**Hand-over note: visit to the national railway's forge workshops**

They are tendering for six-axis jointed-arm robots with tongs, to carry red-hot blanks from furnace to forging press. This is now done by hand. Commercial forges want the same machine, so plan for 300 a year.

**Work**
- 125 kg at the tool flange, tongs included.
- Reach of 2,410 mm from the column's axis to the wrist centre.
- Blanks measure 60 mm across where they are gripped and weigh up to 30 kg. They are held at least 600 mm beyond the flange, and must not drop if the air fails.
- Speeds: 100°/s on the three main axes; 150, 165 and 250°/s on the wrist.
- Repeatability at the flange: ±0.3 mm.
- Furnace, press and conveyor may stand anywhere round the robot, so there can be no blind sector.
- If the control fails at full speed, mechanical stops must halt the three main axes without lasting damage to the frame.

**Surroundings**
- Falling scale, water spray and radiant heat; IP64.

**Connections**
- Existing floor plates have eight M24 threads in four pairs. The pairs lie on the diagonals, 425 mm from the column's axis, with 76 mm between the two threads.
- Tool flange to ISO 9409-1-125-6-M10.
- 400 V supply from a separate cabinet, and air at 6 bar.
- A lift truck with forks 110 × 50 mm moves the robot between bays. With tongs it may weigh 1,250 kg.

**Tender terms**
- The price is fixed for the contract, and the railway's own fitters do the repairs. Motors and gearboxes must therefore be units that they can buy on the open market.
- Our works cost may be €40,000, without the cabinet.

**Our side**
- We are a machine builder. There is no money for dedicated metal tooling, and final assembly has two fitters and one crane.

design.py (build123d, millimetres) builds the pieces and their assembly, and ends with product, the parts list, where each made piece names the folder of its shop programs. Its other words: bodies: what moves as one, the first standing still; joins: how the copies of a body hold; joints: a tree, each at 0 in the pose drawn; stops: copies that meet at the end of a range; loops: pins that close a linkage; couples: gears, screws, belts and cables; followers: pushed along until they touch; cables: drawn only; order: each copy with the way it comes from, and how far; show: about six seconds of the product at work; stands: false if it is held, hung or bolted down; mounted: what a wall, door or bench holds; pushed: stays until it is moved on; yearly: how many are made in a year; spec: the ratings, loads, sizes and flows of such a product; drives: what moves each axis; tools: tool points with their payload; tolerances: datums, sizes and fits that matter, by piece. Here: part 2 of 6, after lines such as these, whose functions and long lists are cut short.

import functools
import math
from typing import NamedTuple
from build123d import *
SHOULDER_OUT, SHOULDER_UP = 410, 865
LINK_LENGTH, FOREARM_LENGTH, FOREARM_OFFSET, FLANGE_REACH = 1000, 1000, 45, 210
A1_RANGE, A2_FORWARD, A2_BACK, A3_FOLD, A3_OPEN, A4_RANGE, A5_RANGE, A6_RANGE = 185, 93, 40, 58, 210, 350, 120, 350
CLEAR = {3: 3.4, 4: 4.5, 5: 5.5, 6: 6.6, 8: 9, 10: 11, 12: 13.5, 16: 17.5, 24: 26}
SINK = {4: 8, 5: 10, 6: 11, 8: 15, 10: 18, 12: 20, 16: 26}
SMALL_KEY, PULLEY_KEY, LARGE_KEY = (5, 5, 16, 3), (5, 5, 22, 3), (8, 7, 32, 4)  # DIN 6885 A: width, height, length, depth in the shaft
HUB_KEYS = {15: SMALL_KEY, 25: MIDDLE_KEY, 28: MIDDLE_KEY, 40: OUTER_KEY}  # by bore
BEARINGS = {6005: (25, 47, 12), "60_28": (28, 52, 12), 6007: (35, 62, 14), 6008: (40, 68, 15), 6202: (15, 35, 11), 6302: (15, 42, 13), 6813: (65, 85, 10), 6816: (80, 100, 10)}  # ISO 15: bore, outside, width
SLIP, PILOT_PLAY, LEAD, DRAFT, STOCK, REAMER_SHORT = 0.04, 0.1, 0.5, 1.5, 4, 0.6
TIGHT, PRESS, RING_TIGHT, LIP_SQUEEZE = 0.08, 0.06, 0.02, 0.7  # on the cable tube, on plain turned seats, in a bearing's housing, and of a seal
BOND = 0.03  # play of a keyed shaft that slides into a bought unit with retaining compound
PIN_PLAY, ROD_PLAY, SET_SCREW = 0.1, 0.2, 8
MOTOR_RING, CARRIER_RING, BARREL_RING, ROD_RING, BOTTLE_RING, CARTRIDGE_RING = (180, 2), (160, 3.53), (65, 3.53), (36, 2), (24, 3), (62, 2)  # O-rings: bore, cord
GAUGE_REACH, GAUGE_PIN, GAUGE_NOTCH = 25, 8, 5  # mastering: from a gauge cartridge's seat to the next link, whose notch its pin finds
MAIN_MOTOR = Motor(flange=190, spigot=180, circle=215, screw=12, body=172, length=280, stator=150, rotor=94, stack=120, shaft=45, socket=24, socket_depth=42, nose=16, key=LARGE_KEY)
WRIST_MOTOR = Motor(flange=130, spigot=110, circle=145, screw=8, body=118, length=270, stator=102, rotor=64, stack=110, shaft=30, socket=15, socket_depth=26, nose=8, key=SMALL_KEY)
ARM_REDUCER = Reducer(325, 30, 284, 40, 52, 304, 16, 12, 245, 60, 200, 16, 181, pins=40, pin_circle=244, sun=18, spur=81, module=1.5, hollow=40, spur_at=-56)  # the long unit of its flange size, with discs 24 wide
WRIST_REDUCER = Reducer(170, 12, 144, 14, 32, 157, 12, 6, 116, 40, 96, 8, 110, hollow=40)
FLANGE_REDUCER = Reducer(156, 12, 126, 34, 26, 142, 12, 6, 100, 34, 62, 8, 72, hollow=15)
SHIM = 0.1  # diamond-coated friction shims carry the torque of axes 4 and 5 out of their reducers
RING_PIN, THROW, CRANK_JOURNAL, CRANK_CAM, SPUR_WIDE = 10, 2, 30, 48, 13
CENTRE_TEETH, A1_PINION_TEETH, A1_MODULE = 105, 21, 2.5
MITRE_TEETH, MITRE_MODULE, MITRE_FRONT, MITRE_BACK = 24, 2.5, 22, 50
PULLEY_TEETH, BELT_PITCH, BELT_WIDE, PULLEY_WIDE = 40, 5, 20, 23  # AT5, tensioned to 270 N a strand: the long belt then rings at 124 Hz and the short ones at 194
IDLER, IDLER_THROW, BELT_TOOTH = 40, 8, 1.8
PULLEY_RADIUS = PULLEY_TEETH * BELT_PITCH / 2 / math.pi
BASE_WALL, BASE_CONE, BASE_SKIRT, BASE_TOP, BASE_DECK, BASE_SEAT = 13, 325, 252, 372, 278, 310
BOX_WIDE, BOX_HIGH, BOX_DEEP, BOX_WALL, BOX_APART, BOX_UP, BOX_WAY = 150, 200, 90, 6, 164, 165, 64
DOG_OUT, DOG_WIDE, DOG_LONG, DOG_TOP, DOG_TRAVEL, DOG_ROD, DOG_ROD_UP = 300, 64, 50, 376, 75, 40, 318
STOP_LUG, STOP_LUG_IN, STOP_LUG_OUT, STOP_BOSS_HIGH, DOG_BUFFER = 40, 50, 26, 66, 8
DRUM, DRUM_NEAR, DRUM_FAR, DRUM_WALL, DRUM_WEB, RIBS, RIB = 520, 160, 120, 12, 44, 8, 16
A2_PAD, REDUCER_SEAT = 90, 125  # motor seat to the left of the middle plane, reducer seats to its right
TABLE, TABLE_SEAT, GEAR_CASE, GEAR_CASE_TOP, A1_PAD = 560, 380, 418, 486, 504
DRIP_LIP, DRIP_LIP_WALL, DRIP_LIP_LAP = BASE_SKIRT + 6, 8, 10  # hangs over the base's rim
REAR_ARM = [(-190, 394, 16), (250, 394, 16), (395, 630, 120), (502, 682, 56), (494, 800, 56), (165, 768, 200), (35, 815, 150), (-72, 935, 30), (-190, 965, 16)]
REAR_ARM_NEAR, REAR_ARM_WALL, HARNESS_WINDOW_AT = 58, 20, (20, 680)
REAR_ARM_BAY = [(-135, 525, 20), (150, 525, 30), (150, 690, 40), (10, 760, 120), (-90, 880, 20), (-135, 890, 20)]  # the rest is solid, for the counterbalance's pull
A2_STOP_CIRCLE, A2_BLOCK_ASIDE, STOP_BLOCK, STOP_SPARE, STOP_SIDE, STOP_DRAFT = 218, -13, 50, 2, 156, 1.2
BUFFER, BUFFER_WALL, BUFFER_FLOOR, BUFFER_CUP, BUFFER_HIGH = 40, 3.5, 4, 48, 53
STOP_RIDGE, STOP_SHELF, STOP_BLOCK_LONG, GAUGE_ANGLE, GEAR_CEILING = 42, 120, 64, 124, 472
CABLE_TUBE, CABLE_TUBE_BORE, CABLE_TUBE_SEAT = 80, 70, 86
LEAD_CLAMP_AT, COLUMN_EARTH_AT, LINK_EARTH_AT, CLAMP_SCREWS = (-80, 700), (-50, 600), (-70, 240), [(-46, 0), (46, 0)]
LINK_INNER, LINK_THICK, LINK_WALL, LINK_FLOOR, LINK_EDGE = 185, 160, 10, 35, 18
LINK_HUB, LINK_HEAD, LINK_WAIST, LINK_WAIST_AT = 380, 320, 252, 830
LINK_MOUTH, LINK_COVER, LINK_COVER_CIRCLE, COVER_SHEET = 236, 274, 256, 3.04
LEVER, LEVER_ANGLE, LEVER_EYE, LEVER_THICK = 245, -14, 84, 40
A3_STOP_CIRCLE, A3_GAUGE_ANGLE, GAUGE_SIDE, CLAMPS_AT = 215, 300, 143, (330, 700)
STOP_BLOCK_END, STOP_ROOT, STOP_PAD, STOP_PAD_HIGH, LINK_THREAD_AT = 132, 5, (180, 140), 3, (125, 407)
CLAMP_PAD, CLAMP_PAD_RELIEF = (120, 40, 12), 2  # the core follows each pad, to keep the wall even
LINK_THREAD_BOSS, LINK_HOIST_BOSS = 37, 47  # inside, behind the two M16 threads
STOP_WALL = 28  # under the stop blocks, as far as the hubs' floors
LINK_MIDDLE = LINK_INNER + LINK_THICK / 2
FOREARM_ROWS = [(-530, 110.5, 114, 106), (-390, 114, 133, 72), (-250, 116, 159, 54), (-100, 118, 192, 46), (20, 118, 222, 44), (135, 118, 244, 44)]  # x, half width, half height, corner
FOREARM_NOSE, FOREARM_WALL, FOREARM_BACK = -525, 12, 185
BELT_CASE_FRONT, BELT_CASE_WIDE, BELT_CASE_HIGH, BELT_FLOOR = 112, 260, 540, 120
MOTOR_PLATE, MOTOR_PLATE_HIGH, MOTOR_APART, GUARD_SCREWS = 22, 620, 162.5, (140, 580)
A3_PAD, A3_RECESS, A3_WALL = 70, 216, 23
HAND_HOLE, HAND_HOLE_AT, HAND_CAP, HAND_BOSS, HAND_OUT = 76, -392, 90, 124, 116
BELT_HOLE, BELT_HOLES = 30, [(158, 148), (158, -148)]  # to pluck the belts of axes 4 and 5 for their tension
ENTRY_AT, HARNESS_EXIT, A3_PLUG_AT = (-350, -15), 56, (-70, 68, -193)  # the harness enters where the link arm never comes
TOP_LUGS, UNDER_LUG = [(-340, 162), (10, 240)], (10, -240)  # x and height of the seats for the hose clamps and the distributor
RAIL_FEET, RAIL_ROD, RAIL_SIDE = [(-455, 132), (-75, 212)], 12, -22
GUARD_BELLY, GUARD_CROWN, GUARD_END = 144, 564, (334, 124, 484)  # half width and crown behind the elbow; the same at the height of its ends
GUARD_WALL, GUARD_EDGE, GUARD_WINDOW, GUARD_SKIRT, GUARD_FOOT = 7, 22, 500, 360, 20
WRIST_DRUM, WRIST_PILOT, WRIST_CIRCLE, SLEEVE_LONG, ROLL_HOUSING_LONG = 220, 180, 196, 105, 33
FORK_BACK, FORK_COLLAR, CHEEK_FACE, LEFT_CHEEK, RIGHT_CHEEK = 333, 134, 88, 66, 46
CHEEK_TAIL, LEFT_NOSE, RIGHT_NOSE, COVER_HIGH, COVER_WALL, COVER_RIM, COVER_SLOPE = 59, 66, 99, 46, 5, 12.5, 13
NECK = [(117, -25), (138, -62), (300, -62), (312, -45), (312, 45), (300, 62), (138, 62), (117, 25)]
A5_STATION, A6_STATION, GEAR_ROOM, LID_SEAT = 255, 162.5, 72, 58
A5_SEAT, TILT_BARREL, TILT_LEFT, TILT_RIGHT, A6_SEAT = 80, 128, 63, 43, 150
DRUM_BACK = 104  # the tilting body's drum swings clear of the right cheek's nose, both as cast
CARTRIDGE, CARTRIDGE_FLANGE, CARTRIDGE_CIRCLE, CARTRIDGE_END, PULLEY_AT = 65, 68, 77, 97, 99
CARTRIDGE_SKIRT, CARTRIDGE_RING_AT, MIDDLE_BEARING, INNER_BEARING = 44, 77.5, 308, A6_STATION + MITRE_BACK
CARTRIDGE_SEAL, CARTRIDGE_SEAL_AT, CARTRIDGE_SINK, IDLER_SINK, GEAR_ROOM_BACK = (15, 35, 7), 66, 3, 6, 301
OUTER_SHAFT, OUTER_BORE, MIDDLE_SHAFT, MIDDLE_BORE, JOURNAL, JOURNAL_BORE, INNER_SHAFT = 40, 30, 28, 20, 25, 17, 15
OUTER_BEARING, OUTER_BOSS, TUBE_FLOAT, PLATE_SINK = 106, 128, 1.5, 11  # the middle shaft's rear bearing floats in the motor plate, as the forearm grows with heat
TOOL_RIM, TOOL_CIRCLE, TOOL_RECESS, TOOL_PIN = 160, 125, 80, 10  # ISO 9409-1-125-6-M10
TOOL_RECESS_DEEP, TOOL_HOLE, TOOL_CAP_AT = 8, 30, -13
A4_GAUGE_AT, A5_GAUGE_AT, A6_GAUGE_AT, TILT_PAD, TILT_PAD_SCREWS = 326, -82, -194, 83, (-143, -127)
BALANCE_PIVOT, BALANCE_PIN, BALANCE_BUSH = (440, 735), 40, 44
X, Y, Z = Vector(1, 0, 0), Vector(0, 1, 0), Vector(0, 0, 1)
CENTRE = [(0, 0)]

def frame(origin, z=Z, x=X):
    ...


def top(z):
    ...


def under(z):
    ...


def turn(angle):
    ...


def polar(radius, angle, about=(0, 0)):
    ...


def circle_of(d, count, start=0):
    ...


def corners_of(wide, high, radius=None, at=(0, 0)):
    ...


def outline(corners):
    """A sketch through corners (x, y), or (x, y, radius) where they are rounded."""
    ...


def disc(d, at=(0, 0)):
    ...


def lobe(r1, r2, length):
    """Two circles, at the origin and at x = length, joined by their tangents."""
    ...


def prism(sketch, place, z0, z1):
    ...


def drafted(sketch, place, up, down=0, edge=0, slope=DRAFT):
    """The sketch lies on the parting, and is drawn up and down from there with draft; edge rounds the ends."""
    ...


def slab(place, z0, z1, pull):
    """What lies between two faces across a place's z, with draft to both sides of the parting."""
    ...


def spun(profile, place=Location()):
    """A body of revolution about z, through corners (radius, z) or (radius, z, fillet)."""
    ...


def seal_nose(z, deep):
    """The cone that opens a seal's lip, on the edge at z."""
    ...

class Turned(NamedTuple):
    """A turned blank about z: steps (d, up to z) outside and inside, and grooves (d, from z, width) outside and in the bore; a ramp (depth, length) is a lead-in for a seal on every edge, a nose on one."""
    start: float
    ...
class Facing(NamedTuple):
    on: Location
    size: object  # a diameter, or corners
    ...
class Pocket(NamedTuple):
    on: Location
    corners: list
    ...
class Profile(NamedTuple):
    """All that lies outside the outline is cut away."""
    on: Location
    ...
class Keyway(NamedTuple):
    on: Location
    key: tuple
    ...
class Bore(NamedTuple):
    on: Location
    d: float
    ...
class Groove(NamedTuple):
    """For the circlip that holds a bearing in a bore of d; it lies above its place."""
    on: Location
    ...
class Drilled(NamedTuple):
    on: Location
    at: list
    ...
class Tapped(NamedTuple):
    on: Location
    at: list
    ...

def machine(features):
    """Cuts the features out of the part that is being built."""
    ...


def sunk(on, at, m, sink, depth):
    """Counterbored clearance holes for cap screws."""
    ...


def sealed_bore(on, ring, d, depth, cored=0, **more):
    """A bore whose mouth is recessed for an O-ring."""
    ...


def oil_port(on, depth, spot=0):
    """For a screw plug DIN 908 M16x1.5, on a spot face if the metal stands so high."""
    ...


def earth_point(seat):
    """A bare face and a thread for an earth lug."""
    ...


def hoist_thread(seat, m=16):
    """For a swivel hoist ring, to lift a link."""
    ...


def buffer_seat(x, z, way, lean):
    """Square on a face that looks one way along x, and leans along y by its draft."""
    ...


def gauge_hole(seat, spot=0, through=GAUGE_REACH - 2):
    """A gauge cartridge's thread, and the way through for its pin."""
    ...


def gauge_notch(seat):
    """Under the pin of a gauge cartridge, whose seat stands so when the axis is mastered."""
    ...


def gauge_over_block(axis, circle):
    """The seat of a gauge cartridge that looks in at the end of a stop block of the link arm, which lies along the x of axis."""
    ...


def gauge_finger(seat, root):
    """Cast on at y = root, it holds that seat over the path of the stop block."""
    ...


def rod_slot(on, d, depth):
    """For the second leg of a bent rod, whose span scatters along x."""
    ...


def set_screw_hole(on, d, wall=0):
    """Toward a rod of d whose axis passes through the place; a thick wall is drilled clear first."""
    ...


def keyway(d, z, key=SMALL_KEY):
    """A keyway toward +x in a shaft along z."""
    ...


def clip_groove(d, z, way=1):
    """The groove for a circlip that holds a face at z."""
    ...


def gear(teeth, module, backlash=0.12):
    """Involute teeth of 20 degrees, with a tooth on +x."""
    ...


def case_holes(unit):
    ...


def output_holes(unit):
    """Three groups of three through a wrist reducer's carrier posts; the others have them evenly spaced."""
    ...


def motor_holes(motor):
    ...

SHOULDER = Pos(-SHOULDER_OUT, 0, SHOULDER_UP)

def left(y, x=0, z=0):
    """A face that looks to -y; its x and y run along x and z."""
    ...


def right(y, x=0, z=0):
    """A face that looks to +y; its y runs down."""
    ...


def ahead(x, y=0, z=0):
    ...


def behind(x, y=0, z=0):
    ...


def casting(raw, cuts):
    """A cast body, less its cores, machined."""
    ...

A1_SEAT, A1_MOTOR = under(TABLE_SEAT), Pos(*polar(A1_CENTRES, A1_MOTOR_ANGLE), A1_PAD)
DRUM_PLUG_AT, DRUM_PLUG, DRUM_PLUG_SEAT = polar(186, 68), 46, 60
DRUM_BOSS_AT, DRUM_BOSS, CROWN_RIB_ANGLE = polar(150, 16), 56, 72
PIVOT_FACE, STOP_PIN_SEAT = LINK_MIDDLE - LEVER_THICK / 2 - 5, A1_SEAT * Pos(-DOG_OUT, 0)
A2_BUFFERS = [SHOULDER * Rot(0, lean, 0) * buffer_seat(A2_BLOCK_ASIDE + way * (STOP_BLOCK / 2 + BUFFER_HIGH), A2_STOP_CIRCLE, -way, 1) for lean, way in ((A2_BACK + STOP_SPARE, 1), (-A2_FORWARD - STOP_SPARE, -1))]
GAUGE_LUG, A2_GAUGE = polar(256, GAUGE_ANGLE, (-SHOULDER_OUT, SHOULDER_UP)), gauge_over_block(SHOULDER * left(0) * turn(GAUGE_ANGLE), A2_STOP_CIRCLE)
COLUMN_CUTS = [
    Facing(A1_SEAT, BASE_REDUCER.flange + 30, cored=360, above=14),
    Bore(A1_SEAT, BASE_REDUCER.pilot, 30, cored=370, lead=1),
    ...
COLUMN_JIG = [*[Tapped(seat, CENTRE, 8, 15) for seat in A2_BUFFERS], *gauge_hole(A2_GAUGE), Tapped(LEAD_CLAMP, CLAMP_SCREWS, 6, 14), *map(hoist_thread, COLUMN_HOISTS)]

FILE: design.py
@functools.cache
def column_casting():
    """Parted on the middle plane; cores form the two gear rooms, the far side of the drum and the trunnion's boss."""
    parting, axis, r = left(0), (-SHOULDER_OUT, SHOULDER_UP), DRUM / 2 + 3

    def drum_outline(inset):
        radius, floor = r - inset, TABLE_SEAT + 12 + inset
        front, rear = polar(radius, 218, axis), polar(radius, 0, axis)
        toe = (front[0] + (front[1] - floor) * math.tan(math.radians(38)), floor)
        with BuildSketch() as sketch:
            with BuildLine():
                ThreePointArc(rear, polar(radius, 110, axis), front)
                Polyline(front, toe, (rear[0], floor), rear)
            make_face()
            fillet(sketch.vertices().group_by(Axis.Y)[0], 70 - inset)
        return sketch.sketch

    def ridge(seat):
        """On the parting, under the middle of a buffer's lug."""
        slope = math.radians(STOP_DRAFT)
        middle = seat.position - seat.z_axis.direction * (STOP_RIDGE / 2 - STOP_SIDE * math.tan(slope)) / math.cos(slope)
        return frame((middle.X, 0, middle.Z), Y, seat.x_axis.direction)

    with BuildPart() as near_room:
        add(drafted(drum_outline(DRUM_WALL + 5), left(-DRUM_NEAR - 1), 0, DRUM_NEAR + 1 - DRUM_WEB, edge=10))
        add(spun([(0, DRUM_WEB - 4), (196, DRUM_WEB - 4), (140, DRUM_WEB + 12, 20), (134, A2_PAD + STOCK, 3), (0, A2_PAD + STOCK)], SHOULDER * parting), mode=Mode.SUBTRACT)
        rib = prism(outline([(120, 0), (r, 0), (r, DRUM_NEAR - 4), (120, A2_PAD - 12)]), left(0), -RIB, RIB) & drafted(outline(corners_of(2 * r + 20, RIB)), top(0), DRUM_NEAR, slope=1.2)
        add([SHOULDER * parting * turn(38 + 360 * k / RIBS) * rib for k in range(RIBS)], mode=Mode.SUBTRACT)
        for angle in (263, 308):  # these two run on down to the turntable
            add(drafted(outline(corners_of(300, RIB + 1, at=(r + 140, 0))), SHOULDER * parting * turn(angle), DRUM_NEAR - 20, slope=1.2), mode=Mode.SUBTRACT)
        add(drafted(disc(DRUM_PLUG + 32, DRUM_PLUG_AT), SHOULDER * parting, DRUM_PLUG_SEAT, edge=4, slope=4), mode=Mode.SUBTRACT)
        add(drafted(disc(DRUM_BOSS, DRUM_BOSS_AT), SHOULDER * parting, A2_PAD - 4, edge=6, slope=4), mode=Mode.SUBTRACT)
    with BuildPart() as rear_arm:
        add(drafted(outline(REAR_ARM), left(REAR_ARM_NEAR), 0, DRUM_FAR - REAR_ARM_NEAR - 2, edge=4))
        fillet(rear_arm.faces().sort_by(Axis.Y)[0].edges(), 10)
        add(drafted(outline(REAR_ARM_BAY), left(DRUM_FAR), DRUM_FAR - REAR_ARM_NEAR - REAR_ARM_WALL, edge=12, slope=3), mode=Mode.SUBTRACT)
        add(drafted(disc(96, BALANCE_PIVOT), left(REAR_ARM_NEAR + 12), 0, PIVOT_FACE + STOCK - REAR_ARM_NEAR - 12, slope=3))
        add(spun([(0, DRUM_FAR - 8), (52, DRUM_FAR - 8), (52, DRUM_FAR - 3), (46.5, DRUM_FAR + 8, 30), (43, DRUM_FAR + 44), (0, DRUM_FAR + 44)], right(0, *BALANCE_PIVOT)))  # blends the boss's root
    with BuildPart() as body:
        add(drafted(drum_outline(0), parting, DRUM_NEAR, DRUM_FAR, edge=7, slope=1.2))
        add(rear_arm.part)
        for seat in A2_BUFFERS:  # ridges that rise out of the drum toward the link arm
            add(drafted(outline(corners_of(120, STOP_RIDGE, 9, (12, 0))), ridge(seat), STOP_SIDE + 22, edge=2, slope=STOP_DRAFT))
            add(drafted(outline(corners_of(100, STOP_RIDGE, 9, (22, 0))), ridge(seat), 0, 16, slope=25))
            add(drafted(outline(corners_of(136, STOP_RIDGE + 16, 17, (12, 0))), ridge(seat) * top(DRUM_FAR - 2), 12, slope=45) & drafted(drum_outline(8), parting, 0, STOP_SIDE))  # blends its root
        add(drafted(outline(corners_of(84, 96, 26)), left(0, *GAUGE_LUG) * turn(GAUGE_ANGLE), 12, DRUM_FAR - 3, edge=8))
        add(gauge_finger(A2_GAUGE, DRUM_FAR - 10))
        add(drafted(outline(corners_of(20, 30, 6, (r - 1, 0))), SHOULDER * parting * turn(CROWN_RIB_ANGLE), DRUM_NEAR - 14, 12, edge=3, slope=1.2))
        add(near_room.part, mode=Mode.SUBTRACT)
        add(drafted(disc(ARM_REDUCER.flange + 8, axis), left(DRUM_FAR - 1), 0, REDUCER_SEAT + STOCK + 1 - DRUM_FAR))
        rim, case, lip = TABLE / 2, GEAR_CASE / 2, BASE_TOP - DRIP_LIP_LAP
        add(spun([(0, TABLE_SEAT - 16), (228, TABLE_SEAT - 3), (234, TABLE_SEAT + 4), (DRIP_LIP, TABLE_SEAT + 4), (DRIP_LIP, lip), (DRIP_LIP + DRIP_LIP_WALL, lip + 1), (DRIP_LIP + DRIP_LIP_WALL, TABLE_SEAT + 6.5),
                  (rim, TABLE_SEAT + 8, 4), (rim, TABLE_SEAT + 22, 6), (case + 19, TABLE_SEAT + 35, 20), (case, TABLE_SEAT + 50, 20), (case - 1, GEAR_CASE_TOP - 1, 20), (0, GEAR_CASE_TOP + 8)]))
        x, y, _ = A1_MOTOR.position
        add(drafted(outline(corners_of(200, 60, 8, (x, A1_PAD - 20))), parting, 98 - y, edge=0, slope=1.2))
        add(drafted(outline(corners_of(90, STOP_BOSS_HIGH, 6, (-DOG_OUT, TABLE_SEAT + STOP_BOSS_HIGH / 2))), parting, 42, 42))
    with BuildPart() as far_room:
        add(drafted(drum_outline(DRUM_WALL + 1), left(DRUM_FAR + 70), DRUM_FAR + 70 + DRUM_WEB - DRUM_WALL, edge=10, slope=0.3))
        ring = ARM_REDUCER.flange / 2 + 3
        add(spun([(0, -50), (156, -50), (151, 76, 20), (ring, 92, 10), (ring, DRUM_FAR + 80), (0, DRUM_FAR + 80)], SHOULDER * right(0)), mode=Mode.SUBTRACT)
        add(spun([(0, TABLE_SEAT - 30), (rim, TABLE_SEAT - 30), (rim, TABLE_SEAT + 18), (case + 17, TABLE_SEAT + 33), (case - 2, TABLE_SEAT + 46), (case - 3, GEAR_CASE_TOP - 3, 20), (0, GEAR_CASE_TOP)]), mode=Mode.SUBTRACT)
        add(prism(outline(corners_of(87, 86, 6, (-DOG_OUT, TABLE_SEAT + 21))), parting, -40, 50), mode=Mode.SUBTRACT)
        for seat in A2_BUFFERS:
            add(drafted(outline(corners_of(140, STOP_RIDGE - 1, 9, (23, 0))), ridge(seat), DRUM_FAR - 6, 50, slope=STOP_DRAFT), mode=Mode.SUBTRACT)
            add(drafted(outline(corners_of(210, STOP_SHELF, 20, (-15, 0))), ridge(seat) * top(DRUM_FAR + 80), 0, 80 + STOP_WALL - 2, edge=8), mode=Mode.SUBTRACT)  # a shelf spreads its load
            add(drafted(outline(corners_of(130, STOP_RIDGE - 2, 9, (-60, 0))), ridge(seat), DRUM_FAR - 2, 50, slope=STOP_DRAFT), mode=Mode.SUBTRACT)  # a rib ties each ridge to the hub
    a1_room = spun([(0, TABLE_SEAT - 120), (186, TABLE_SEAT - 110), (186, TABLE_SEAT + 24), (195, TABLE_SEAT + 33), (195, GEAR_CEILING, 8), (37, GEAR_CEILING), (37, A1_PAD + 50), (0, A1_PAD + 52)])
    a2_room = spun([(0, -A2_PAD - 50), (82, -A2_PAD - 50), (86, 32 - A2_PAD, 10), (139, -30, 15), (139, 94), (136, REDUCER_SEAT + 60), (0, REDUCER_SEAT + 60)], SHOULDER * right(0))
    boss_core = spun([(0, REAR_ARM_NEAR - 30), (21, REAR_ARM_NEAR - 30), (21, DRUM_FAR), (15, DRUM_FAR + 30), (15, PIVOT_FACE + 40), (0, PIVOT_FACE + 40)], right(0, *BALANCE_PIVOT))
    return body.part, [a1_room, a2_room, *far_room.solids(), boss_core]


def make_column():
    return casting(column_casting(), COLUMN_CUTS + COLUMN_JIG)


# ================================================================ link arm
LINK_OUTER = LINK_INNER + LINK_THICK
LEVER_AT = polar(LEVER, LEVER_ANGLE)
LINK_COVERS = [right(LINK_OUTER + 3, 0, z) for z in (0, LINK_LENGTH)]
LINK_CLAMPS, LINK_EARTH = [right(LINK_OUTER + 3, 0, z) for z in CLAMPS_AT], right(LINK_OUTER - 1, *LINK_EARTH_AT) * turn(90)
A3_BUFFERS = [buffer_seat(way * STOP_BLOCK / 2, LINK_LENGTH - A3_STOP_CIRCLE, way, -1) for way in (-1, 1)]
LINK_THREAD, LINK_HOIST = left(LINK_INNER, *LINK_THREAD_AT), Pos(0, LINK_MIDDLE, LINK_LENGTH + LINK_HEAD / 2 + 2)
LINK_CUTS = [
    *[cut for z in (0, LINK_LENGTH) for cut in (
        Facing(left(LINK_INNER - 5, 0, z), 280, cored=100),
        Bore(left(LINK_INNER - 5, 0, z), ARM_REDUCER.output, 5, cored=110, lead=1),
        Drilled(left(LINK_INNER, 0, z), output_holes(ARM_REDUCER), CLEAR[16], LINK_FLOOR + 2),
        Drilled(right(LINK_INNER + LINK_FLOOR + 1, 0, z), output_holes(ARM_REDUCER), SINK[16], 6, "flat"))],
    *[cut for seat in LINK_COVERS for cut in (Facing(seat, 290, cored=LINK_MOUTH - 10), Tapped(seat, circle_of(LINK_COVER_CIRCLE, 6), 6, 11))],
    *[cut for seat in LINK_CLAMPS for cut in (Facing(seat, corners_of(126, 46)), Tapped(seat, CLAMP_SCREWS, 6, 15))],
    Pocket(right(LINK_MIDDLE + 21, *LEVER_AT), corners_of(40, 80, 9, (LEVER_EYE / 2 + 18, 0)), 42),  # where the runner is cut off
    Facing(left(LINK_MIDDLE - LEVER_THICK / 2, *LEVER_AT), 62),
    Facing(right(LINK_MIDDLE + LEVER_THICK / 2, *LEVER_AT), 62),
    Bore(right(LINK_MIDDLE + LEVER_THICK / 2, *LEVER_AT), BALANCE_BUSH, LEVER_THICK + 1, lead=1),
    *earth_point(LINK_EARTH), Tapped(LINK_THREAD, CENTRE, 16, 22),
]
LINK_JIG = [*[Tapped(seat, CENTRE, 8, 15) for seat in A3_BUFFERS], hoist_thread(LINK_HOIST),
            gauge_notch(gauge_over_block(left(0) * turn(90), A2_STOP_CIRCLE)), gauge_notch(gauge_over_block(left(0, 0, LINK_LENGTH) * turn(-90), A3_STOP_CIRCLE))]


@functools.cache
def link_casting():
    """A closed box, parted at half its thickness; the core is printed through both faces at both axes."""
    parting, half = left(LINK_MIDDLE), LINK_THICK / 2

    def link_outline(inset):
        with BuildSketch() as sketch:
            add(lobe(LINK_HUB / 2 - inset, LINK_WAIST / 2 - 12 - inset, LINK_LENGTH), rotation=90)
            with Locations((0, LINK_LENGTH)):
                Circle(LINK_HEAD / 2 - inset)
            fillet(sketch.vertices().filter_by_position(Axis.Y, LINK_WAIST_AT, LINK_LENGTH - 30), 200 + inset)
        return sketch.sketch

    def stop_block(at, root):
        """With a fillet on the face y = root."""
        wide = STOP_BLOCK + 2 * (root - STOP_SIDE) * math.tan(math.radians(STOP_DRAFT))
        with BuildPart() as block:
            add(drafted(outline(corners_of(wide, STOP_BLOCK_LONG, 8)), top(0), root - STOP_BLOCK_END, edge=3, slope=STOP_DRAFT))
            add(prism(outline(corners_of(wide + 20, STOP_BLOCK_LONG + 20)), top(0), -5, 0))
            fillet(block.faces().filter_by(Axis.Z).sort_by(Axis.Z)[1].inner_wires()[0].edges(), STOP_ROOT)
        return left(root, *at) * block.part

    blocks = [((A2_BLOCK_ASIDE, A2_STOP_CIRCLE), LINK_INNER), ((0, LINK_LENGTH - A3_STOP_CIRCLE), LINK_INNER - STOP_PAD_HIGH)]
    with BuildPart() as body:
        add(drafted(link_outline(0), parting, half, half, edge=LINK_EDGE))
        for z in (0, LINK_LENGTH):
            add(drafted(disc(276, (0, z)), left(LINK_INNER + 2), 7 + STOCK, slope=20))
            add(drafted(disc(282, (0, z)), left(LINK_OUTER - 3), 0, 6 + STOCK, slope=20))
        for z in CLAMPS_AT:
            add(drafted(outline(corners_of(*CLAMP_PAD, (0, z))), left(LINK_OUTER - 1), 0, 4 + STOCK, slope=20))
        add(drafted(outline(corners_of(*STOP_PAD, 30, blocks[1][0])), left(LINK_INNER + 1), STOP_PAD_HIGH + 1, slope=60))
        add([stop_block(at, root) for at, root in blocks])
        add(drafted(outline(corners_of(50, 10, 2, (0, LINK_HOIST.position.Z - 5))), parting, 26, 26))
        lever = parting * turn(LEVER_ANGLE)
        add(drafted(lobe(LEVER_EYE / 2 + 12, LEVER_EYE / 2, LEVER), lever, LEVER_THICK / 2 - 2, LEVER_THICK / 2 - 2, edge=4, slope=3))
        add(drafted(disc(62, (LEVER, 0)), lever, LEVER_THICK / 2 + STOCK, LEVER_THICK / 2 + STOCK, slope=3))
    with BuildPart() as core:
        add(drafted(link_outline(LINK_WALL), parting, half - LINK_WALL, half - LINK_WALL, edge=LINK_EDGE - 6))
        add([drafted(outline(corners_of(*CLAMP_PAD, (0, z))), left(LINK_OUTER - LINK_WALL - 1), 0, CLAMP_PAD_RELIEF + 1, slope=60) for z in CLAMPS_AT])
        add(prism(outline(corners_of(60, 260, at=(LINK_HUB / 2 + 4, 0))), lever, -half, half), mode=Mode.SUBTRACT)  # a thick wall takes the lever's pull
        for ((x, z), _), hub in zip(blocks, (-1, 1)):
            add(drafted(outline(corners_of(240, 250, 60, (x, z + 20 * hub))), left(LINK_INNER), 0, STOP_WALL, slope=55), mode=Mode.SUBTRACT)
        add([spun([(0, -deep), (19, -deep, 6), (24, 0), (0, 0)], seat) for seat, deep in ((LINK_THREAD, LINK_THREAD_BOSS), (LINK_HOIST, LINK_HOIST_BOSS))], mode=Mode.SUBTRACT)
        for z in (0, LINK_LENGTH):
            add(spun([(0, 0), (148, 0), (122, LINK_FLOOR, 10), (0, LINK_FLOOR)], right(LINK_INNER, 0, z)), mode=Mode.SUBTRACT)
            add(spun([(0, 0), (146, 0), (138, 18), (0, 18)], left(LINK_OUTER, 0, z)), mode=Mode.SUBTRACT)
            add(drafted(disc(LINK_MOUTH + 4, (0, z)), parting, 0, half + 60))
            add(drafted(disc(150, (0, z)), parting, half + 60))
    return body.part, [core.part]


def make_link_arm():
    return casting(link_casting(), LINK_CUTS + LINK_JIG)


# ================================================================ forearm
A3_SEAT, A3_MOTOR = right(REDUCER_SEAT, 0, -FOREARM_OFFSET), left(-A3_PAD, 0, -FOREARM_OFFSET)
PLATE_SCREWS = [(z, y) for z in (-240, -81, 81, 240) for y in (-112, 112) if abs(z) < 200] + corners_of(480, 180)
PLATE_DOWELS = [(250, 0), (-250, 30)]
SLEEVE_SCREWS = circle_of(WRIST_CIRCLE, 16, 30)
ROLL_SCREWS = [polar(WRIST_CIRCLE / 2, a + 22.5 * k) for a in (30, 210) for k in (-1.5, -0.5, 0.5, 1.5)]  # in two groups, which a key reaches between the fork's cheeks
HAND_SEAT = left(-HAND_OUT, HAND_HOLE_AT)
HOSE_SEATS, HOSE_SCREWS = [Pos(x, 20, z) * turn(90) for x, z in TOP_LUGS], [(-36, 0), (36, 0)]
DISTRIBUTOR_SEAT = frame((UNDER_LUG[0], 20, UNDER_LUG[1]), -Z, Y)
# The link arm's buffers meet the two ends of one bridge squarely, just past the ends of the range
STOP_ANGLES = ((270 - A3_FOLD - STOP_SPARE, -1), (270 + A3_OPEN + STOP_SPARE, 1))
STOP_BRIDGE_ANGLE, STOP_BRIDGE_TOP = 90 + (A3_OPEN - A3_FOLD) / 2, STOP_SIDE + BUFFER / 2
STOP_BRIDGE = [(*polar(STOP_BLOCK / 2 + BUFFER_HIGH - 1.8 + back, angle + 90 * way, polar(A3_STOP_CIRCLE + out, angle, (0, -FOREARM_OFFSET))), 7)
               for angle, way in STOP_ANGLES for out, back in [(-36, 0), (32, 0), (32, 50)][::-way]]
A3_GAUGE = gauge_over_block(left(0, 0, -FOREARM_OFFSET) * turn(A3_GAUGE_ANGLE), A3_STOP_CIRCLE)
BELT_CAPS = [right(BELT_CASE_WIDE / 2 - 6, *at) for at in BELT_HOLES]
HARNESS_ENTRY = right(REDUCER_SEAT, *ENTRY_AT)
A3_PLUG = frame(A3_PLUG_AT, -Z)  # turned up to fill, and down to drain
RAIL_SEATS = [Pos(x, RAIL_SIDE, z) for x, z in RAIL_FEET]
RAIL_SCREWS = [seat * left(0, 0, -7) for seat in RAIL_SEATS]
FOREARM_CUTS = [
    Facing(A3_SEAT, ARM_REDUCER.flange + 14, cored=270),
    Bore(A3_SEAT, ARM_REDUCER.pilot, ARM_REDUCER.back + 3, cored=274, lead=1),
    Tapped(A3_SEAT, case_holes(ARM_REDUCER), 12, 23),
    Bore(right(A3_WALL + 26, 0, -FOREARM_OFFSET), 62 - RING_TIGHT, 22, lead=1),
    Bore(right(A3_WALL + 4, 0, -FOREARM_OFFSET), 54, 6, lead=0, fit=False),
    Pocket(A3_MOTOR * top(STOCK + 1), corners_of(198, 198, 20), STOCK + 1, cored=160),
    *sealed_bore(A3_MOTOR, MOTOR_RING, MAIN_MOTOR.spigot, 8, cored=168),
    Tapped(A3_MOTOR, motor_holes(MAIN_MOTOR), 12, 22),
    Facing(HAND_SEAT, 112),
    Bore(HAND_SEAT, HAND_HOLE, 20, cored=64, lead=1),
    Facing(behind(FOREARM_BACK), corners_of(BELT_CASE_HIGH + 30, BELT_CASE_WIDE + 8), above=10),
    Tapped(behind(FOREARM_BACK), PLATE_SCREWS, 8, 18),
    Drilled(behind(FOREARM_BACK), PLATE_DOWELS, 10, 12, "ream"),
    Bore(behind(OUTER_BOSS), BEARINGS[6008][1] - RING_TIGHT, OUTER_BOSS - OUTER_BEARING, cored=52, lead=1),
    Groove(behind(OUTER_BEARING + BEARINGS[6008][2]), BEARINGS[6008][1]),
    Bore(behind(OUTER_BEARING), 62, 12, cored=52, lead=0, fit=False),
    Facing(ahead(FOREARM_NOSE), 250, cored=140, above=10),
    Bore(ahead(FOREARM_NOSE), WRIST_PILOT, 6, cored=148, lead=1),
    Tapped(ahead(FOREARM_NOSE), SLEEVE_SCREWS, 10, 23),
    *[cut for seat in (*HOSE_SEATS, DISTRIBUTOR_SEAT) for cut in (Facing(seat, corners_of(150, 86 if seat is DISTRIBUTOR_SEAT else 56), above=10), Tapped(seat, HOSE_SCREWS, 6, 14))],
    *[hoist_thread(seat, 12) for seat in HOSE_SEATS],
    *[Drilled(seat * top(8), CENTRE, 20, 8, "flat") for seat in RAIL_SEATS],
    Drilled(RAIL_SEATS[0], CENTRE, RAIL_ROD + ROD_PLAY, 16, "ream"),
    rod_slot(RAIL_SEATS[1], RAIL_ROD, 16),
    Facing(HARNESS_ENTRY, BOX_WAY + 36),
    Bore(HARNESS_ENTRY, BOX_WAY, 26, lead=1, fit=False),
    Bore(DISTRIBUTOR_SEAT, HARNESS_EXIT, 44, lead=1, fit=False),
    *oil_port(A3_PLUG, 40, spot=14),
    *[cut for seat in BELT_CAPS for cut in (Drilled(seat * top(6), CENTRE, BELT_HOLE + 12, 6, "flat"), Bore(seat, BELT_HOLE, 34, lead=1, fit=False))],
]
FOREARM_JIG = [cut for place in RAIL_SCREWS for cut in set_screw_hole(place, RAIL_ROD, 21)] + gauge_hole(A3_GAUGE)


def crowned(rows, inset=0):
    """A loft along x through rounded sections whose top and bottom fall away from the parting, y = 0."""
    with BuildPart() as part:
        sections = []
        for x, wide, high, corner in rows:
            w, h, r = wide - inset, high - inset, corner - inset
            eave = h - w * math.tan(math.radians(2))
            sections.append(Plane.YZ.offset(x) * outline([(0, h), (-w, eave, r), (-w, -eave, r), (0, -h), (w, -eave, r), (w, eave, r)]))
        loft(sections)
    return part.part


@functools.cache
def forearm_casting():
    parting, elbow = left(0), (0, -FOREARM_OFFSET)
    half, back = BELT_CASE_HIGH / 2, FOREARM_BACK + STOCK + 1.5
    with BuildPart() as body:
        add(crowned(FOREARM_ROWS) & slab(behind(0), FOREARM_NOSE - STOCK - 0.9, back, Y))
        belt_case = [(BELT_CASE_FRONT, 22 - half, 20), (back - 24, -half, 30), (back, -half), (back, half), (back - 24, half, 30), (BELT_CASE_FRONT, half - 22, 20)]
        with BuildPart() as case:
            add(drafted(outline(belt_case), parting, BELT_CASE_WIDE / 2, BELT_CASE_WIDE / 2, slope=1.2))
            fillet([e for face in case.faces().filter_by(Axis.Y) for e in face.edges() if e.center().X < back - 4], 14)
        add(drafted(disc(ARM_REDUCER.flange + 12, elbow), parting, 0, REDUCER_SEAT + STOCK))
        add(drafted(disc(ARM_REDUCER.flange + 12, elbow), parting, 60, slope=32))
        add(drafted(outline(STOP_BRIDGE), left(70), 0, STOP_BRIDGE_TOP - 70, edge=2, slope=STOP_DRAFT))
        add(drafted(offset(outline(STOP_BRIDGE), 13, mode=Mode.PRIVATE), left(112), 0, 17, slope=42))  # blends its root
        add(drafted(outline(corners_of(42, 130, 19, (A3_STOP_CIRCLE + 9, 0))), left(STOP_BRIDGE_TOP + 1, *elbow) * turn(STOP_BRIDGE_ANGLE), 58, edge=8, slope=3), mode=Mode.SUBTRACT)
        add([gauge_finger(A3_GAUGE, 0), drafted(outline(corners_of(50, 34, 5, (-33, 0))), A3_GAUGE * ahead(GAUGE_SIDE), BELT_CASE_WIDE / 2 - 8, slope=1.2)])
        add(drafted(disc(BOX_WAY + 40, ENTRY_AT), left(110), 0, REDUCER_SEAT + STOCK - 110, slope=20))
        add(drafted(disc(HAND_BOSS, (HAND_HOLE_AT, 0)), left(-100), 20, slope=25))
        for (x, z), long in zip((*TOP_LUGS, UNDER_LUG), (50, 50, 80)):
            add(drafted(outline(corners_of(long, 80, 4, (x, z - math.copysign(34, z)))), parting, 45, 75))
        for x, z in RAIL_FEET:
            add(drafted(outline(corners_of(36, 50, 6, (x, z - 21))), parting, 42, 12))
        add(drafted(outline(corners_of(A3_RECESS + 10, A3_RECESS + 10, 34, elbow)), left(-140), 0, 140 - A3_PAD - STOCK, edge=6, slope=4), mode=Mode.SUBTRACT)
    with BuildPart() as core:
        add(crowned(FOREARM_ROWS, FOREARM_WALL))
        split(bisect_by=Plane.YZ.offset(FOREARM_NOSE + 36))
        split(bisect_by=Plane.YZ.offset(BELT_FLOOR - 22), keep=Keep.BOTTOM)
        add(drafted(outline(corners_of(*[A3_RECESS + 10 + 2 * FOREARM_WALL] * 2, 34 + FOREARM_WALL, elbow)), left(-140), 0, 140 - A3_PAD + 32, edge=14, slope=4), mode=Mode.SUBTRACT)
        add(spun([(0, A3_WALL), (50, A3_WALL), (64, A3_WALL + 12), (160, A3_WALL + 12, 25), (168, 140), (0, 140)], right(0, *elbow)), mode=Mode.SUBTRACT)
        for angle, way in STOP_ANGLES:  # ribs tie the stop bridge to the reducer's drum
            add(drafted(lobe(50, 42, A3_STOP_CIRCLE + 13), left(130, *elbow) * turn(angle + 25 * way), 58, edge=8, slope=5), mode=Mode.SUBTRACT)
        add([spun([(0, -40), (14, -40, 4), (26, -20), (0, -20)], seat) for seat in HOSE_SEATS], mode=Mode.SUBTRACT)  # under the hoist threads
        add(prism(disc(150), ahead(FOREARM_NOSE), -40, 70))
        add(drafted(outline(corners_of(440, 190, 60)), behind(FOREARM_BACK + 70), 0, FOREARM_BACK + 70 - BELT_FLOOR, edge=8, slope=0.5))
        add(drafted(disc(98), behind(BELT_FLOOR - 1), OUTER_BOSS + 1 - BELT_FLOOR, slope=20), mode=Mode.SUBTRACT)
        add(prism(disc(54), behind(OUTER_BOSS), -38, 5))
        add(spun([(0, A3_WALL + 17), (148, A3_WALL + 17, 8), (149, 140), (0, 140)], right(0, *elbow)), mode=Mode.SUBTRACT)
        add(drafted(disc(174, elbow), parting, 170))
        add(drafted(disc(72, (HAND_HOLE_AT, 0)), parting, 160))
        add(drafted(disc(HAND_BOSS), HAND_SEAT * top(-2 * FOREARM_WALL), FOREARM_WALL, slope=40))  # keeps the wall even behind the cap's boss
    oil_room = spun([(0, A3_WALL + 26), (139, A3_WALL + 26, 4), (139, 86), (136, REDUCER_SEAT + 60), (0, REDUCER_SEAT + 60)], right(0, *elbow))
    return body.part, [core.part, oil_room]


def make_forearm():
    return casting(forearm_casting(), FOREARM_CUTS + FOREARM_JIG)


# ================================================================ guard
GUARD_SEAT = ahead(FOREARM_BACK + MOTOR_PLATE)
GUARD_CUTS = [
    *[Facing(GUARD_SEAT, corners_of(90, 290, at=(side * 285, 0)), above=10) for side in (-1, 1)],
    Tapped(GUARD_SEAT, corners_of(*GUARD_SCREWS[::-1]), 8, 22),
]


@functools.cache
def guard_casting():
    """A fan of two legs and an arched crown, with bellied sides."""
    foot = FOREARM_BACK + MOTOR_PLATE
    belly, crown, (high, end_wide, end) = GUARD_BELLY, GUARD_CROWN, GUARD_END

    def shell(inset, front):
        root, tip = MOTOR_PLATE_HIGH / 2 + 4 - inset, high + 4 - inset
        with BuildSketch() as side:
            with BuildLine():
                Polyline((end - inset, tip), (front, root), (front, -root), (end - inset, -tip))
                ThreePointArc((end - inset, -tip), (crown - inset, 0), (end - inset, tip))
            make_face()
            fillet(side.vertices().group_by(Axis.X)[-1], GUARD_EDGE + 10 - inset)
        with BuildSketch() as plan:
            with BuildLine():
                for way in (1, -1):
                    ThreePointArc((way * (high + 20), way * (end_wide - inset)), (0, way * (belly - inset)), (-way * (high + 20), way * (end_wide - inset)))
                    Line((way * (high + 20), end_wide - inset), (way * (high + 20), inset - end_wide))
            make_face()
        with BuildPart() as part:
            add(drafted(side.sketch, left(0), belly + 10, belly + 10))
            add(prism(plan.sketch, behind(0), 0, crown + 10), mode=Mode.INTERSECT)
            sides = part.faces().sort_by(Axis.Y)
            fillet([e for face in (sides[0], sides[-1]) for e in face.edges() if e.center().X > front + 20], GUARD_EDGE - inset)
        return part.part

    with BuildPart() as core:
        add(shell(GUARD_WALL, foot + GUARD_FOOT - 3))
        add(drafted(outline(corners_of(2 * (GUARD_SKIRT - foot) - 80, GUARD_WINDOW, 24, (foot + 40, 0))), left(0), belly + 40, belly + 40))
    return shell(0, foot - STOCK - 1.5), [core.part]


def make_guard():
    return casting(guard_casting(), GUARD_CUTS)


# ================================================================ wrist castings
A4_SEAT, A5_REDUCER, A6_REDUCER = ahead(FORK_BACK - 3 + WRIST_REDUCER.face), left(A5_SEAT), ahead(-A6_SEAT)
CARTRIDGE_HOLES = circle_of(CARTRIDGE_CIRCLE, 4, 45)
INNER_CLIP, MIDDLE_CLIP, OUTER_CLIP = (at + BEARINGS[number][2] for at, number in ((INNER_BEARING, 6202), (MIDDLE_BEARING, 6005), (OUTER_BEARING, 6008)))
INNER_BOSS = INNER_CLIP + 4.5

CARTRIDGES = [right(0, A5_STATION), left(0, A6_STATION), left(0)]  # at the apex of each mitre pair, looking outward
# An eccentric idler tensions each of the two belts from inside; the belt is drawn straight past it
IDLERS = [side * Pos(at / 2, PULLEY_RADIUS - BELT_TOOTH - IDLER / 2, CHEEK_FACE) * turn(45) * Pos(IDLER_THROW, 0) for side, at in ((right(0), A5_STATION), (left(0), A6_STATION))]
GEAR_LID, GEAR_LID_AT = (176, 98), (226, 0)
GEAR_LID_SCREWS = [(x, y) for x in (152, 198, 244, 290) for y in (-43, 43)] + [(144, 0), (305, 0)]  # close enough to press the gasket all round


def cover_screws(nose):
    """Round the rim of a side cover."""
    angle = math.degrees(math.acos((nose - CHEEK_TAIL) / A5_STATION))
    (x0, y0), (x1, y1) = polar(nose - 6.5, angle), polar(CHEEK_TAIL - 6.5, angle, (A5_STATION, 0))
    half = [polar(nose - 6.5, 150), *[(x0 + (x1 - x0) * k / 4, y0 + (y1 - y0) * k / 4) for k in range(5)], polar(CHEEK_TAIL - 6.5, 30, (A5_STATION, 0))]
    return half + [(x, -y) for x, y in half[::-1]]


def cheek_box(nose):
    return corners_of(A5_STATION + nose + CHEEK_TAIL + 6, 2 * nose + 6, at=((A5_STATION + CHEEK_TAIL - nose) / 2, 0))


A4_GAUGE, A5_GAUGE, A6_GAUGE = right(FORK_COLLAR / 2 + GAUGE_REACH, A4_GAUGE_AT), left(5 - CHEEK_FACE, A5_GAUGE_AT), left(-TOOL_RIM / 2 - GAUGE_REACH, A6_GAUGE_AT)
# The mitre gears dip in oil, 0.35 l in the fork and 0.1 l in the tilting body; each plug is turned up to fill, and down to drain
FORK_PLUG, TILT_PLUG = frame((A5_STATION - 14, 0, -59), -Z), behind(TILT_BARREL / 2 - 3, -10)
FORK_CUTS = [
    Facing(right(CHEEK_FACE), cheek_box(RIGHT_NOSE)),
    Bore(right(CHEEK_FACE), WRIST_REDUCER.flange + 1, CHEEK_FACE - A5_SEAT, cored=134, fit=False),
    Bore(right(A5_SEAT), WRIST_REDUCER.pilot, 37, cored=134),
    Tapped(right(A5_SEAT), case_holes(WRIST_REDUCER), 6, 15),
    Tapped(right(CHEEK_FACE), cover_screws(RIGHT_NOSE), 5, 16),
    Facing(left(-CHEEK_FACE), cheek_box(RIGHT_NOSE)),
    Tapped(left(-CHEEK_FACE), cover_screws(LEFT_NOSE), 5, 12),
    *[cut for seat, deep in zip(CARTRIDGES, (54, 54, 24)) for cut in (Bore(seat * top(CHEEK_FACE), CARTRIDGE, deep, cored=55), Tapped(seat * top(CHEEK_FACE), CARTRIDGE_HOLES, 4, 12))],
    Facing(behind(FORK_BACK), FORK_COLLAR + 6),
    Bore(behind(FORK_BACK), WRIST_REDUCER.output, 3 + SHIM),
    Bore(behind(FORK_BACK - 3), 47 - RING_TIGHT, FORK_BACK - 3 - MIDDLE_BEARING),
    Groove(behind(MIDDLE_CLIP), 47),
    Drilled(behind(MIDDLE_BEARING), CENTRE, 42, MIDDLE_BEARING - GEAR_ROOM_BACK + 2, "flat"),
    Bore(behind(INNER_BOSS + 1.5), BEARINGS[6202][1], INNER_BOSS + 1.5 - INNER_BEARING, lead=0),
    Groove(behind(INNER_CLIP), BEARINGS[6202][1]),
    Drilled(behind(INNER_BEARING), CENTRE, 30, 6, "flat"),
    *[Tapped(seat, CENTRE, 8, 14) for seat in IDLERS],
    Tapped(behind(FORK_BACK - 3), output_holes(WRIST_REDUCER), 8, 22),
    Pocket(top(LID_SEAT + 24), corners_of(GEAR_LID[0] + 6, GEAR_LID[1] + 2, 9, GEAR_LID_AT), 24),
    Tapped(top(LID_SEAT), GEAR_LID_SCREWS, 4, 9),
    *oil_port(FORK_PLUG, 26, spot=4), *gauge_hole(A5_GAUGE, 5), gauge_notch(A4_GAUGE),
]
A5_BUFFERS = [frame((131, -12, side * 49.7), Vector(-37, 0, side * 21), Y) for side in (1, -1)]
FORK_JIG = [Tapped(seat, CENTRE, 5, 7) for seat in A5_BUFFERS]


@functools.cache
def fork_casting():
    """Parted on the plane of axes 4 and 5."""
    face = CHEEK_FACE + 5
    with BuildPart() as body:
        for nose, y0, y1 in ((LEFT_NOSE, -face, -LEFT_CHEEK), (RIGHT_NOSE, RIGHT_CHEEK, face)):
            add(prism(lobe(nose, CHEEK_TAIL, A5_STATION), right(0), y0, y1) & slab(right(0), y0, y1, Z))
        add(prism(lobe(42, 15, -A5_GAUGE_AT), right(0) * turn(180), -face, -LEFT_CHEEK) & slab(right(0), -face, -LEFT_CHEEK, Z))  # an ear for the gauge cartridge
        for side in (0, 180):  # room for the tilting body's drum at both ends of its swing
            add(prism(lobe(FLANGE_REDUCER.flange / 2 + 2, FLANGE_REDUCER.flange / 2 + 6, 60), Rot(side, 0, 0) * Rot(0, A5_RANGE + STOP_SPARE, 0) * ahead(0) * turn(180), RIGHT_NOSE + 1, 200), mode=Mode.SUBTRACT)
        add(prism(outline([(NECK[0][0] - 0.7, 0), *[(x, z, 8) for x, z in NECK[:4]], (NECK[3][0] + 1, 0), *[(x, z, 8) for x, z in NECK[4:]]]), right(0), -LEFT_CHEEK - 8, RIGHT_CHEEK + 24))
        add(spun([(0, 280), (FORK_COLLAR / 2 - 10, 280), (FORK_COLLAR / 2, 300, 20), (FORK_COLLAR / 2, 360), (0, 360)], behind(0)) & slab(behind(0), 200, FORK_BACK + 5, Z))
    with BuildPart() as gear_rooms:
        r, web = GEAR_ROOM / 2, INNER_BEARING - 3.5
        add(prism(outline([(127, -20, 6), (140, -r - 1, 6), (web, -r - 1, 6), (web, 72), (web + 11.5, 72), (web + 11.5, -r - 1, 6), (GEAR_ROOM_BACK, -r - 1, 6), (GEAR_ROOM_BACK, 43, 6), (296, 48), (296, 110), (152, 110), (152, 48, 6), (127, 16, 6)]), left(0), -r, r))
        add(spun([(0, web + 1), (26, web + 1), (26, web + 11.5), (21, INNER_BOSS), (0, INNER_BOSS)], behind(0)), mode=Mode.SUBTRACT)
        add(prism(outline(corners_of(10, 44, 4, (4 - r, 0))), behind(web), -8, 20))  # the oil passes under the inner shaft's bearing
        for seat in CARTRIDGES[:2]:
            add(prism(disc(57), seat, 20, face + 30))
    with BuildPart() as bend_bores:
        add(prism(disc(136), right(0), RIGHT_CHEEK - 20, face + 30))
        add(prism(disc(57), left(0), -RIGHT_CHEEK, face + 30))
    return body.part, [gear_rooms.part, bend_bores.part]


def make_fork():
    return casting(fork_casting(), FORK_CUTS + FORK_JIG)


def cover_cuts(nose):
    return [Facing(under(0), cheek_box(nose)), Drilled(under(0), cover_screws(nose), CLEAR[5], 12), Drilled(top(COVER_HIGH), cover_screws(nose), SINK[5], COVER_HIGH - 10, "flat")]


@functools.cache
def cover_casting(nose):
    """A tray with sloping sides over a belt."""
    with BuildPart() as room:
        add(drafted(lobe(nose - COVER_RIM, CHEEK_TAIL - COVER_RIM, A5_STATION), top(-3), 11, 25, slope=3))
        add(drafted(lobe(nose - 14, CHEEK_TAIL - 14, A5_STATION), top(7), COVER_HIGH - COVER_WALL - 7, edge=5, slope=8))
    return drafted(lobe(nose + 0.7, CHEEK_TAIL + 0.7, A5_STATION), top(-3), COVER_HIGH + 3, edge=5, slope=COVER_SLOPE), [room.part]


def make_left_cover():
    return casting(cover_casting(LEFT_NOSE), cover_cuts(LEFT_NOSE))


def make_right_cover():
    return casting(cover_casting(RIGHT_NOSE), cover_cuts(RIGHT_NOSE))


TILT_PADS, PAD_SCREWS = (left(-TILT_PAD), right(TILT_PAD)), [(x, 0) for x in TILT_PAD_SCREWS]  # for the gauge holder, and for the feed-through's torque arm
TILT_CUTS = [
    Facing(A6_REDUCER, 2 * TILT_PAD + 16, cored=110),
    Bore(A6_REDUCER, FLANGE_REDUCER.pilot, 36, cored=60),
    Pocket(A6_REDUCER * top(-36), corners_of(CARTRIDGE_FLANGE + 2, CARTRIDGE_FLANGE + 2, 10), A6_SEAT - 36 - CHEEK_FACE),
    Bore(ahead(-CHEEK_FACE), CARTRIDGE, CHEEK_FACE - CARTRIDGE_SKIRT, cored=55),
    Tapped(A6_REDUCER, case_holes(FLANGE_REDUCER), 6, 15),
    Tapped(ahead(-CHEEK_FACE), CARTRIDGE_HOLES, 4, 12),
    Bore(right(TILT_RIGHT + 8), 150, 8, lead=0, fit=False),
    Bore(right(TILT_RIGHT), WRIST_REDUCER.output, 3 + SHIM),
    Tapped(right(TILT_RIGHT - 3) * turn(180), output_holes(WRIST_REDUCER), 8, 17),
    Bore(left(-TILT_LEFT - 8), TILT_BARREL + 4, 8, cored=70, lead=0, fit=False),
    Bore(left(-TILT_LEFT), 85 - RING_TIGHT, TILT_LEFT - CARTRIDGE_SKIRT, cored=70),
    *[cut for pad in TILT_PADS for cut in (Facing(pad, corners_of(44, 34, at=(12 - A6_SEAT, 0))), Tapped(pad, PAD_SCREWS, 5, 10))],
    *oil_port(TILT_PLUG, 28, spot=3), gauge_notch(A5_GAUGE),
]


@functools.cache
def tilt_casting():
    r, drum = TILT_BARREL / 2, FLANGE_REDUCER.flange / 2
    with BuildPart() as body:
        add(prism(disc(TILT_BARREL), right(0), -100, 100) & slab(right(0), -TILT_LEFT - 5, TILT_RIGHT + 5, Z))
        with BuildPart():
            add(spun([(0, 0), (r - 4, 0), (r - 2, 108), (0, 108)], ahead(0)))
            add(drafted(outline(corners_of(300, 100, at=(0, TILT_RIGHT - 51))), top(0), r, r), mode=Mode.INTERSECT)
        add(spun([(0, RIGHT_NOSE), (r - 4, RIGHT_NOSE), (drum, RIGHT_NOSE + 8, 6), (drum, 200), (0, 200)], ahead(0)) & slab(ahead(0), DRUM_BACK, A6_SEAT + 5, Z))
        add(drafted(outline(corners_of(34, 2 * (TILT_PAD + STOCK), 3, (13 - A6_SEAT, 0))), top(0), 13, 13))
    with BuildPart() as core:
        add(spun([(0, -TILT_LEFT - 40), (36, -TILT_LEFT - 40), (36, 26, 8), (0, 26)], right(0)))
        add(spun([(0, 0), (26, 0), (34, 18), (34, MITRE_BACK - 2), (28.5, MITRE_BACK), (28.5, CHEEK_FACE + 3), (32, CHEEK_FACE + 6), (32, A6_SEAT - 33), (59, A6_SEAT - 33), (59, A6_SEAT + 45), (0, A6_SEAT + 45)], ahead(0)))
    return body.part, [core.part]


def make_tilting_body():
    return casting(tilt_casting(), TILT_CUTS)


# ================================================================ turned pieces
def turned(blank, cuts=(), teeth=None):
    """A turned blank with its milled features, and its teeth (count, module, from z, to z)."""
    with BuildPart() as part:
        add(blank.solid())
        machine(cuts)
        if teeth:
            count, module, z0, z1 = teeth
            add(prism(disc(module * (count + 6)), top(0), z0, z1) - prism(gear(count, module), top(0), z0, z1), mode=Mode.SUBTRACT)
    return part.part


def pinion(reach, teeth, module, wide, sealed=False):
    """Keyed and bonded into a main motor's hollow shaft."""
    shank = reach - wide - (14 if sealed else 18)
    neck = [(35, shank), (22, reach - wide)] if module < 2 else [(35, reach - wide)]
    blank = Turned(2 - MAIN_MOTOR.socket_depth, [(MAIN_MOTOR.socket - BOND, 0), *neck, (module * (teeth + 2), reach)], nose=seal_nose(shank, 1.5) if sealed else ())
    return blank, [keyway(MAIN_MOTOR.socket, PINION_KEY_AT, LARGE_KEY)], (teeth, module, reach - wide, reach)


PINION_KEY_AT, SUN_TIP = -20, REDUCER_SEAT + ARM_REDUCER.spur_at + SPUR_WIDE + 2
A1_PINION = pinion(50, A1_PINION_TEETH, A1_MODULE, 25)
A2_PINION, A3_PINION = (pinion(pad - MAIN_MOTOR.nose + SUN_TIP, ARM_REDUCER.sun, ARM_REDUCER.module, SPUR_WIDE + 3, sealed) for pad, sealed in ((A2_PAD, False), (A3_PAD, True)))
CENTRE_GEAR_AT, CENTRE_GEAR_WIDE, CENTRE_SCREWS = 60, 20, circle_of(122, 6)
CENTRE_GEAR = (Turned(0, [(A1_MODULE * (CENTRE_TEETH + 2), CENTRE_GEAR_WIDE)], [(100 - RING_TIGHT, CENTRE_GEAR_WIDE)]), [Drilled(under(0), CENTRE_SCREWS, CLEAR[6], CENTRE_GEAR_WIDE + 1)], (CENTRE_TEETH, A1_MODULE, 0, CENTRE_GEAR_WIDE))
TUBE_SHOULDER = TABLE_SEAT + CENTRE_GEAR_AT + CENTRE_GEAR_WIDE
TUBE_TIP = BASE_SEAT - 22 - TUBE_SHOULDER
TUBE = (Turned(TUBE_TIP, [(CABLE_TUBE, 0), (85, 4), (94, GEAR_CEILING + 2 - TUBE_SHOULDER), (CABLE_TUBE_SEAT + TIGHT, 38)], [(CABLE_TUBE_BORE, 38)], lead=1, nose=seal_nose(TUBE_TIP, 2.3)),)


def make_a1_pinion():
    return turned(*A1_PINION)


def make_a2_pinion():
    return turned(*A2_PINION)


def make_a3_pinion():
    return turned(*A3_PINION)


def make_centre_gear():
    return turned(*CENTRE_GEAR)


def make_cable_tube():
    return turned(*TUBE)


HOLDER_HIGH, HOLDER_SCREWS = GAUGE_REACH - 3, [(-9, y) for y in (-15, 15)]
SLEEVE = (Turned(-5, [(WRIST_PILOT - PILOT_PLAY, 0), (WRIST_DRUM, SLEEVE_LONG)], [(WRIST_REDUCER.flange + SLIP, SLEEVE_LONG)], lead=1),
          [*sunk(top(SLEEVE_LONG), SLEEVE_SCREWS, 10, 65, SLEEVE_LONG + 1), Tapped(top(SLEEVE_LONG), ROLL_SCREWS, 10, 22)])
ROLL_HOUSING = (Turned(0, [(WRIST_DRUM, ROLL_HOUSING_LONG)], [(WRIST_REDUCER.pilot, ROLL_HOUSING_LONG)], lead=1),
                [Tapped(under(0), case_holes(WRIST_REDUCER), 6, 15), *sunk(top(ROLL_HOUSING_LONG), ROLL_SCREWS, 10, 11, ROLL_HOUSING_LONG + 1),
                 Tapped(top(ROLL_HOUSING_LONG), [(y, A4_GAUGE.position.Y + z) for z, y in HOLDER_SCREWS], 5, 12)])
TOOL_SCREWS, TOOL_PIN_AT, FLANGE_THICK = circle_of(TOOL_CIRCLE, 6, 30), [(TOOL_CIRCLE / 2, 0)], FLANGE_REACH - A6_SEAT - FLANGE_REDUCER.face
TOOL_PIN_SLOT = Keyway(under(0) * Pos(*TOOL_PIN_AT[0]), (TOOL_PIN + PIN_PLAY, 0, TOOL_PIN + 2, 12))  # in what sits on the flange
TOOL_FLANGE = (Turned(-FLANGE_THICK - 4, [(TOOL_RIM, 0)], [(FLANGE_REDUCER.output, -FLANGE_THICK), (TOOL_HOLE, TOOL_CAP_AT), (TOOL_HOLE + 10, -TOOL_RECESS_DEEP), (TOOL_RECESS, 0)], lead=1),
               [Tapped(top(0), TOOL_SCREWS, 10, 16), Drilled(top(0), TOOL_PIN_AT, TOOL_PIN, 12, "ream"), *sunk(top(-TOOL_RECESS_DEEP), output_holes(FLANGE_REDUCER), 8, 9, FLANGE_THICK - TOOL_RECESS_DEEP + 1),
                gauge_notch(left(A6_GAUGE.position.Y, 0, -FLANGE_REACH - A6_GAUGE_AT))])


def make_wrist_sleeve():
    return turned(*SLEEVE)


def make_roll_housing():
    return turned(*ROLL_HOUSING)


def make_tool_flange():
    return turned(*TOOL_FLANGE)


GEAR_KEY_AT, PULLEY_BOSS, PULLEY_END = 36, PULLEY_AT - CARTRIDGE_END, PULLEY_AT + PULLEY_WIDE
PULLEY_KEY_AT, INPUT_COLLAR = (CARTRIDGE_END + PULLEY_END) / 2, 3
CROSS_SEAT, CROSS_WIDE = BEARINGS[6302][1] - RING_TIGHT, BEARINGS[6302][2]
BEARING_CARTRIDGE = (Turned(CARTRIDGE_SKIRT, [(CARTRIDGE - SLIP, CHEEK_FACE), (90, CARTRIDGE_END)],
                            [(44, MITRE_BACK), (CROSS_SEAT, MITRE_BACK + CROSS_WIDE), (30, CARTRIDGE_SEAL_AT), (CARTRIDGE_SEAL[1], CARTRIDGE_END - CROSS_WIDE), (CROSS_SEAT, CARTRIDGE_END)],
                            [(CARTRIDGE_RING[0], CARTRIDGE_RING_AT - 1.5, 3)]),
                     [Profile(top(CARTRIDGE_END), corners_of(CARTRIDGE_FLANGE, CARTRIDGE_FLANGE, 10), CARTRIDGE_END - CHEEK_FACE + 1),
                      *sunk(top(CARTRIDGE_END), CARTRIDGE_HOLES, 4, CARTRIDGE_SINK, CARTRIDGE_END - CHEEK_FACE + 1)])


def pulley_shaft(start, steps, key_d, key_at, sealed=False):
    """All four kinds end alike: a keyed seat for a pulley, and a circlip."""
    end = PULLEY_END + (5.5 if sealed else 3)
    return (Turned(start, [*steps, (INNER_SHAFT, end)], grooves=[clip_groove(INNER_SHAFT, PULLEY_END)], nose=seal_nose(end, 1) if sealed else ()),
            [keyway(key_d, key_at, HUB_KEYS[key_d]), keyway(INNER_SHAFT, PULLEY_KEY_AT, PULLEY_KEY)])


def motor_shaft(belt):
    shoulder = PULLEY_END - (FOREARM_BACK + MOTOR_PLATE - WRIST_MOTOR.nose - belt)
    return pulley_shaft(shoulder - 24, [(WRIST_MOTOR.socket - BOND, shoulder), (22, CARTRIDGE_END)], WRIST_MOTOR.socket, shoulder - 12)


CROSS_SHAFT = pulley_shaft(MITRE_FRONT - 3, [(20, MITRE_FRONT)], INNER_SHAFT, GEAR_KEY_AT, sealed=True)
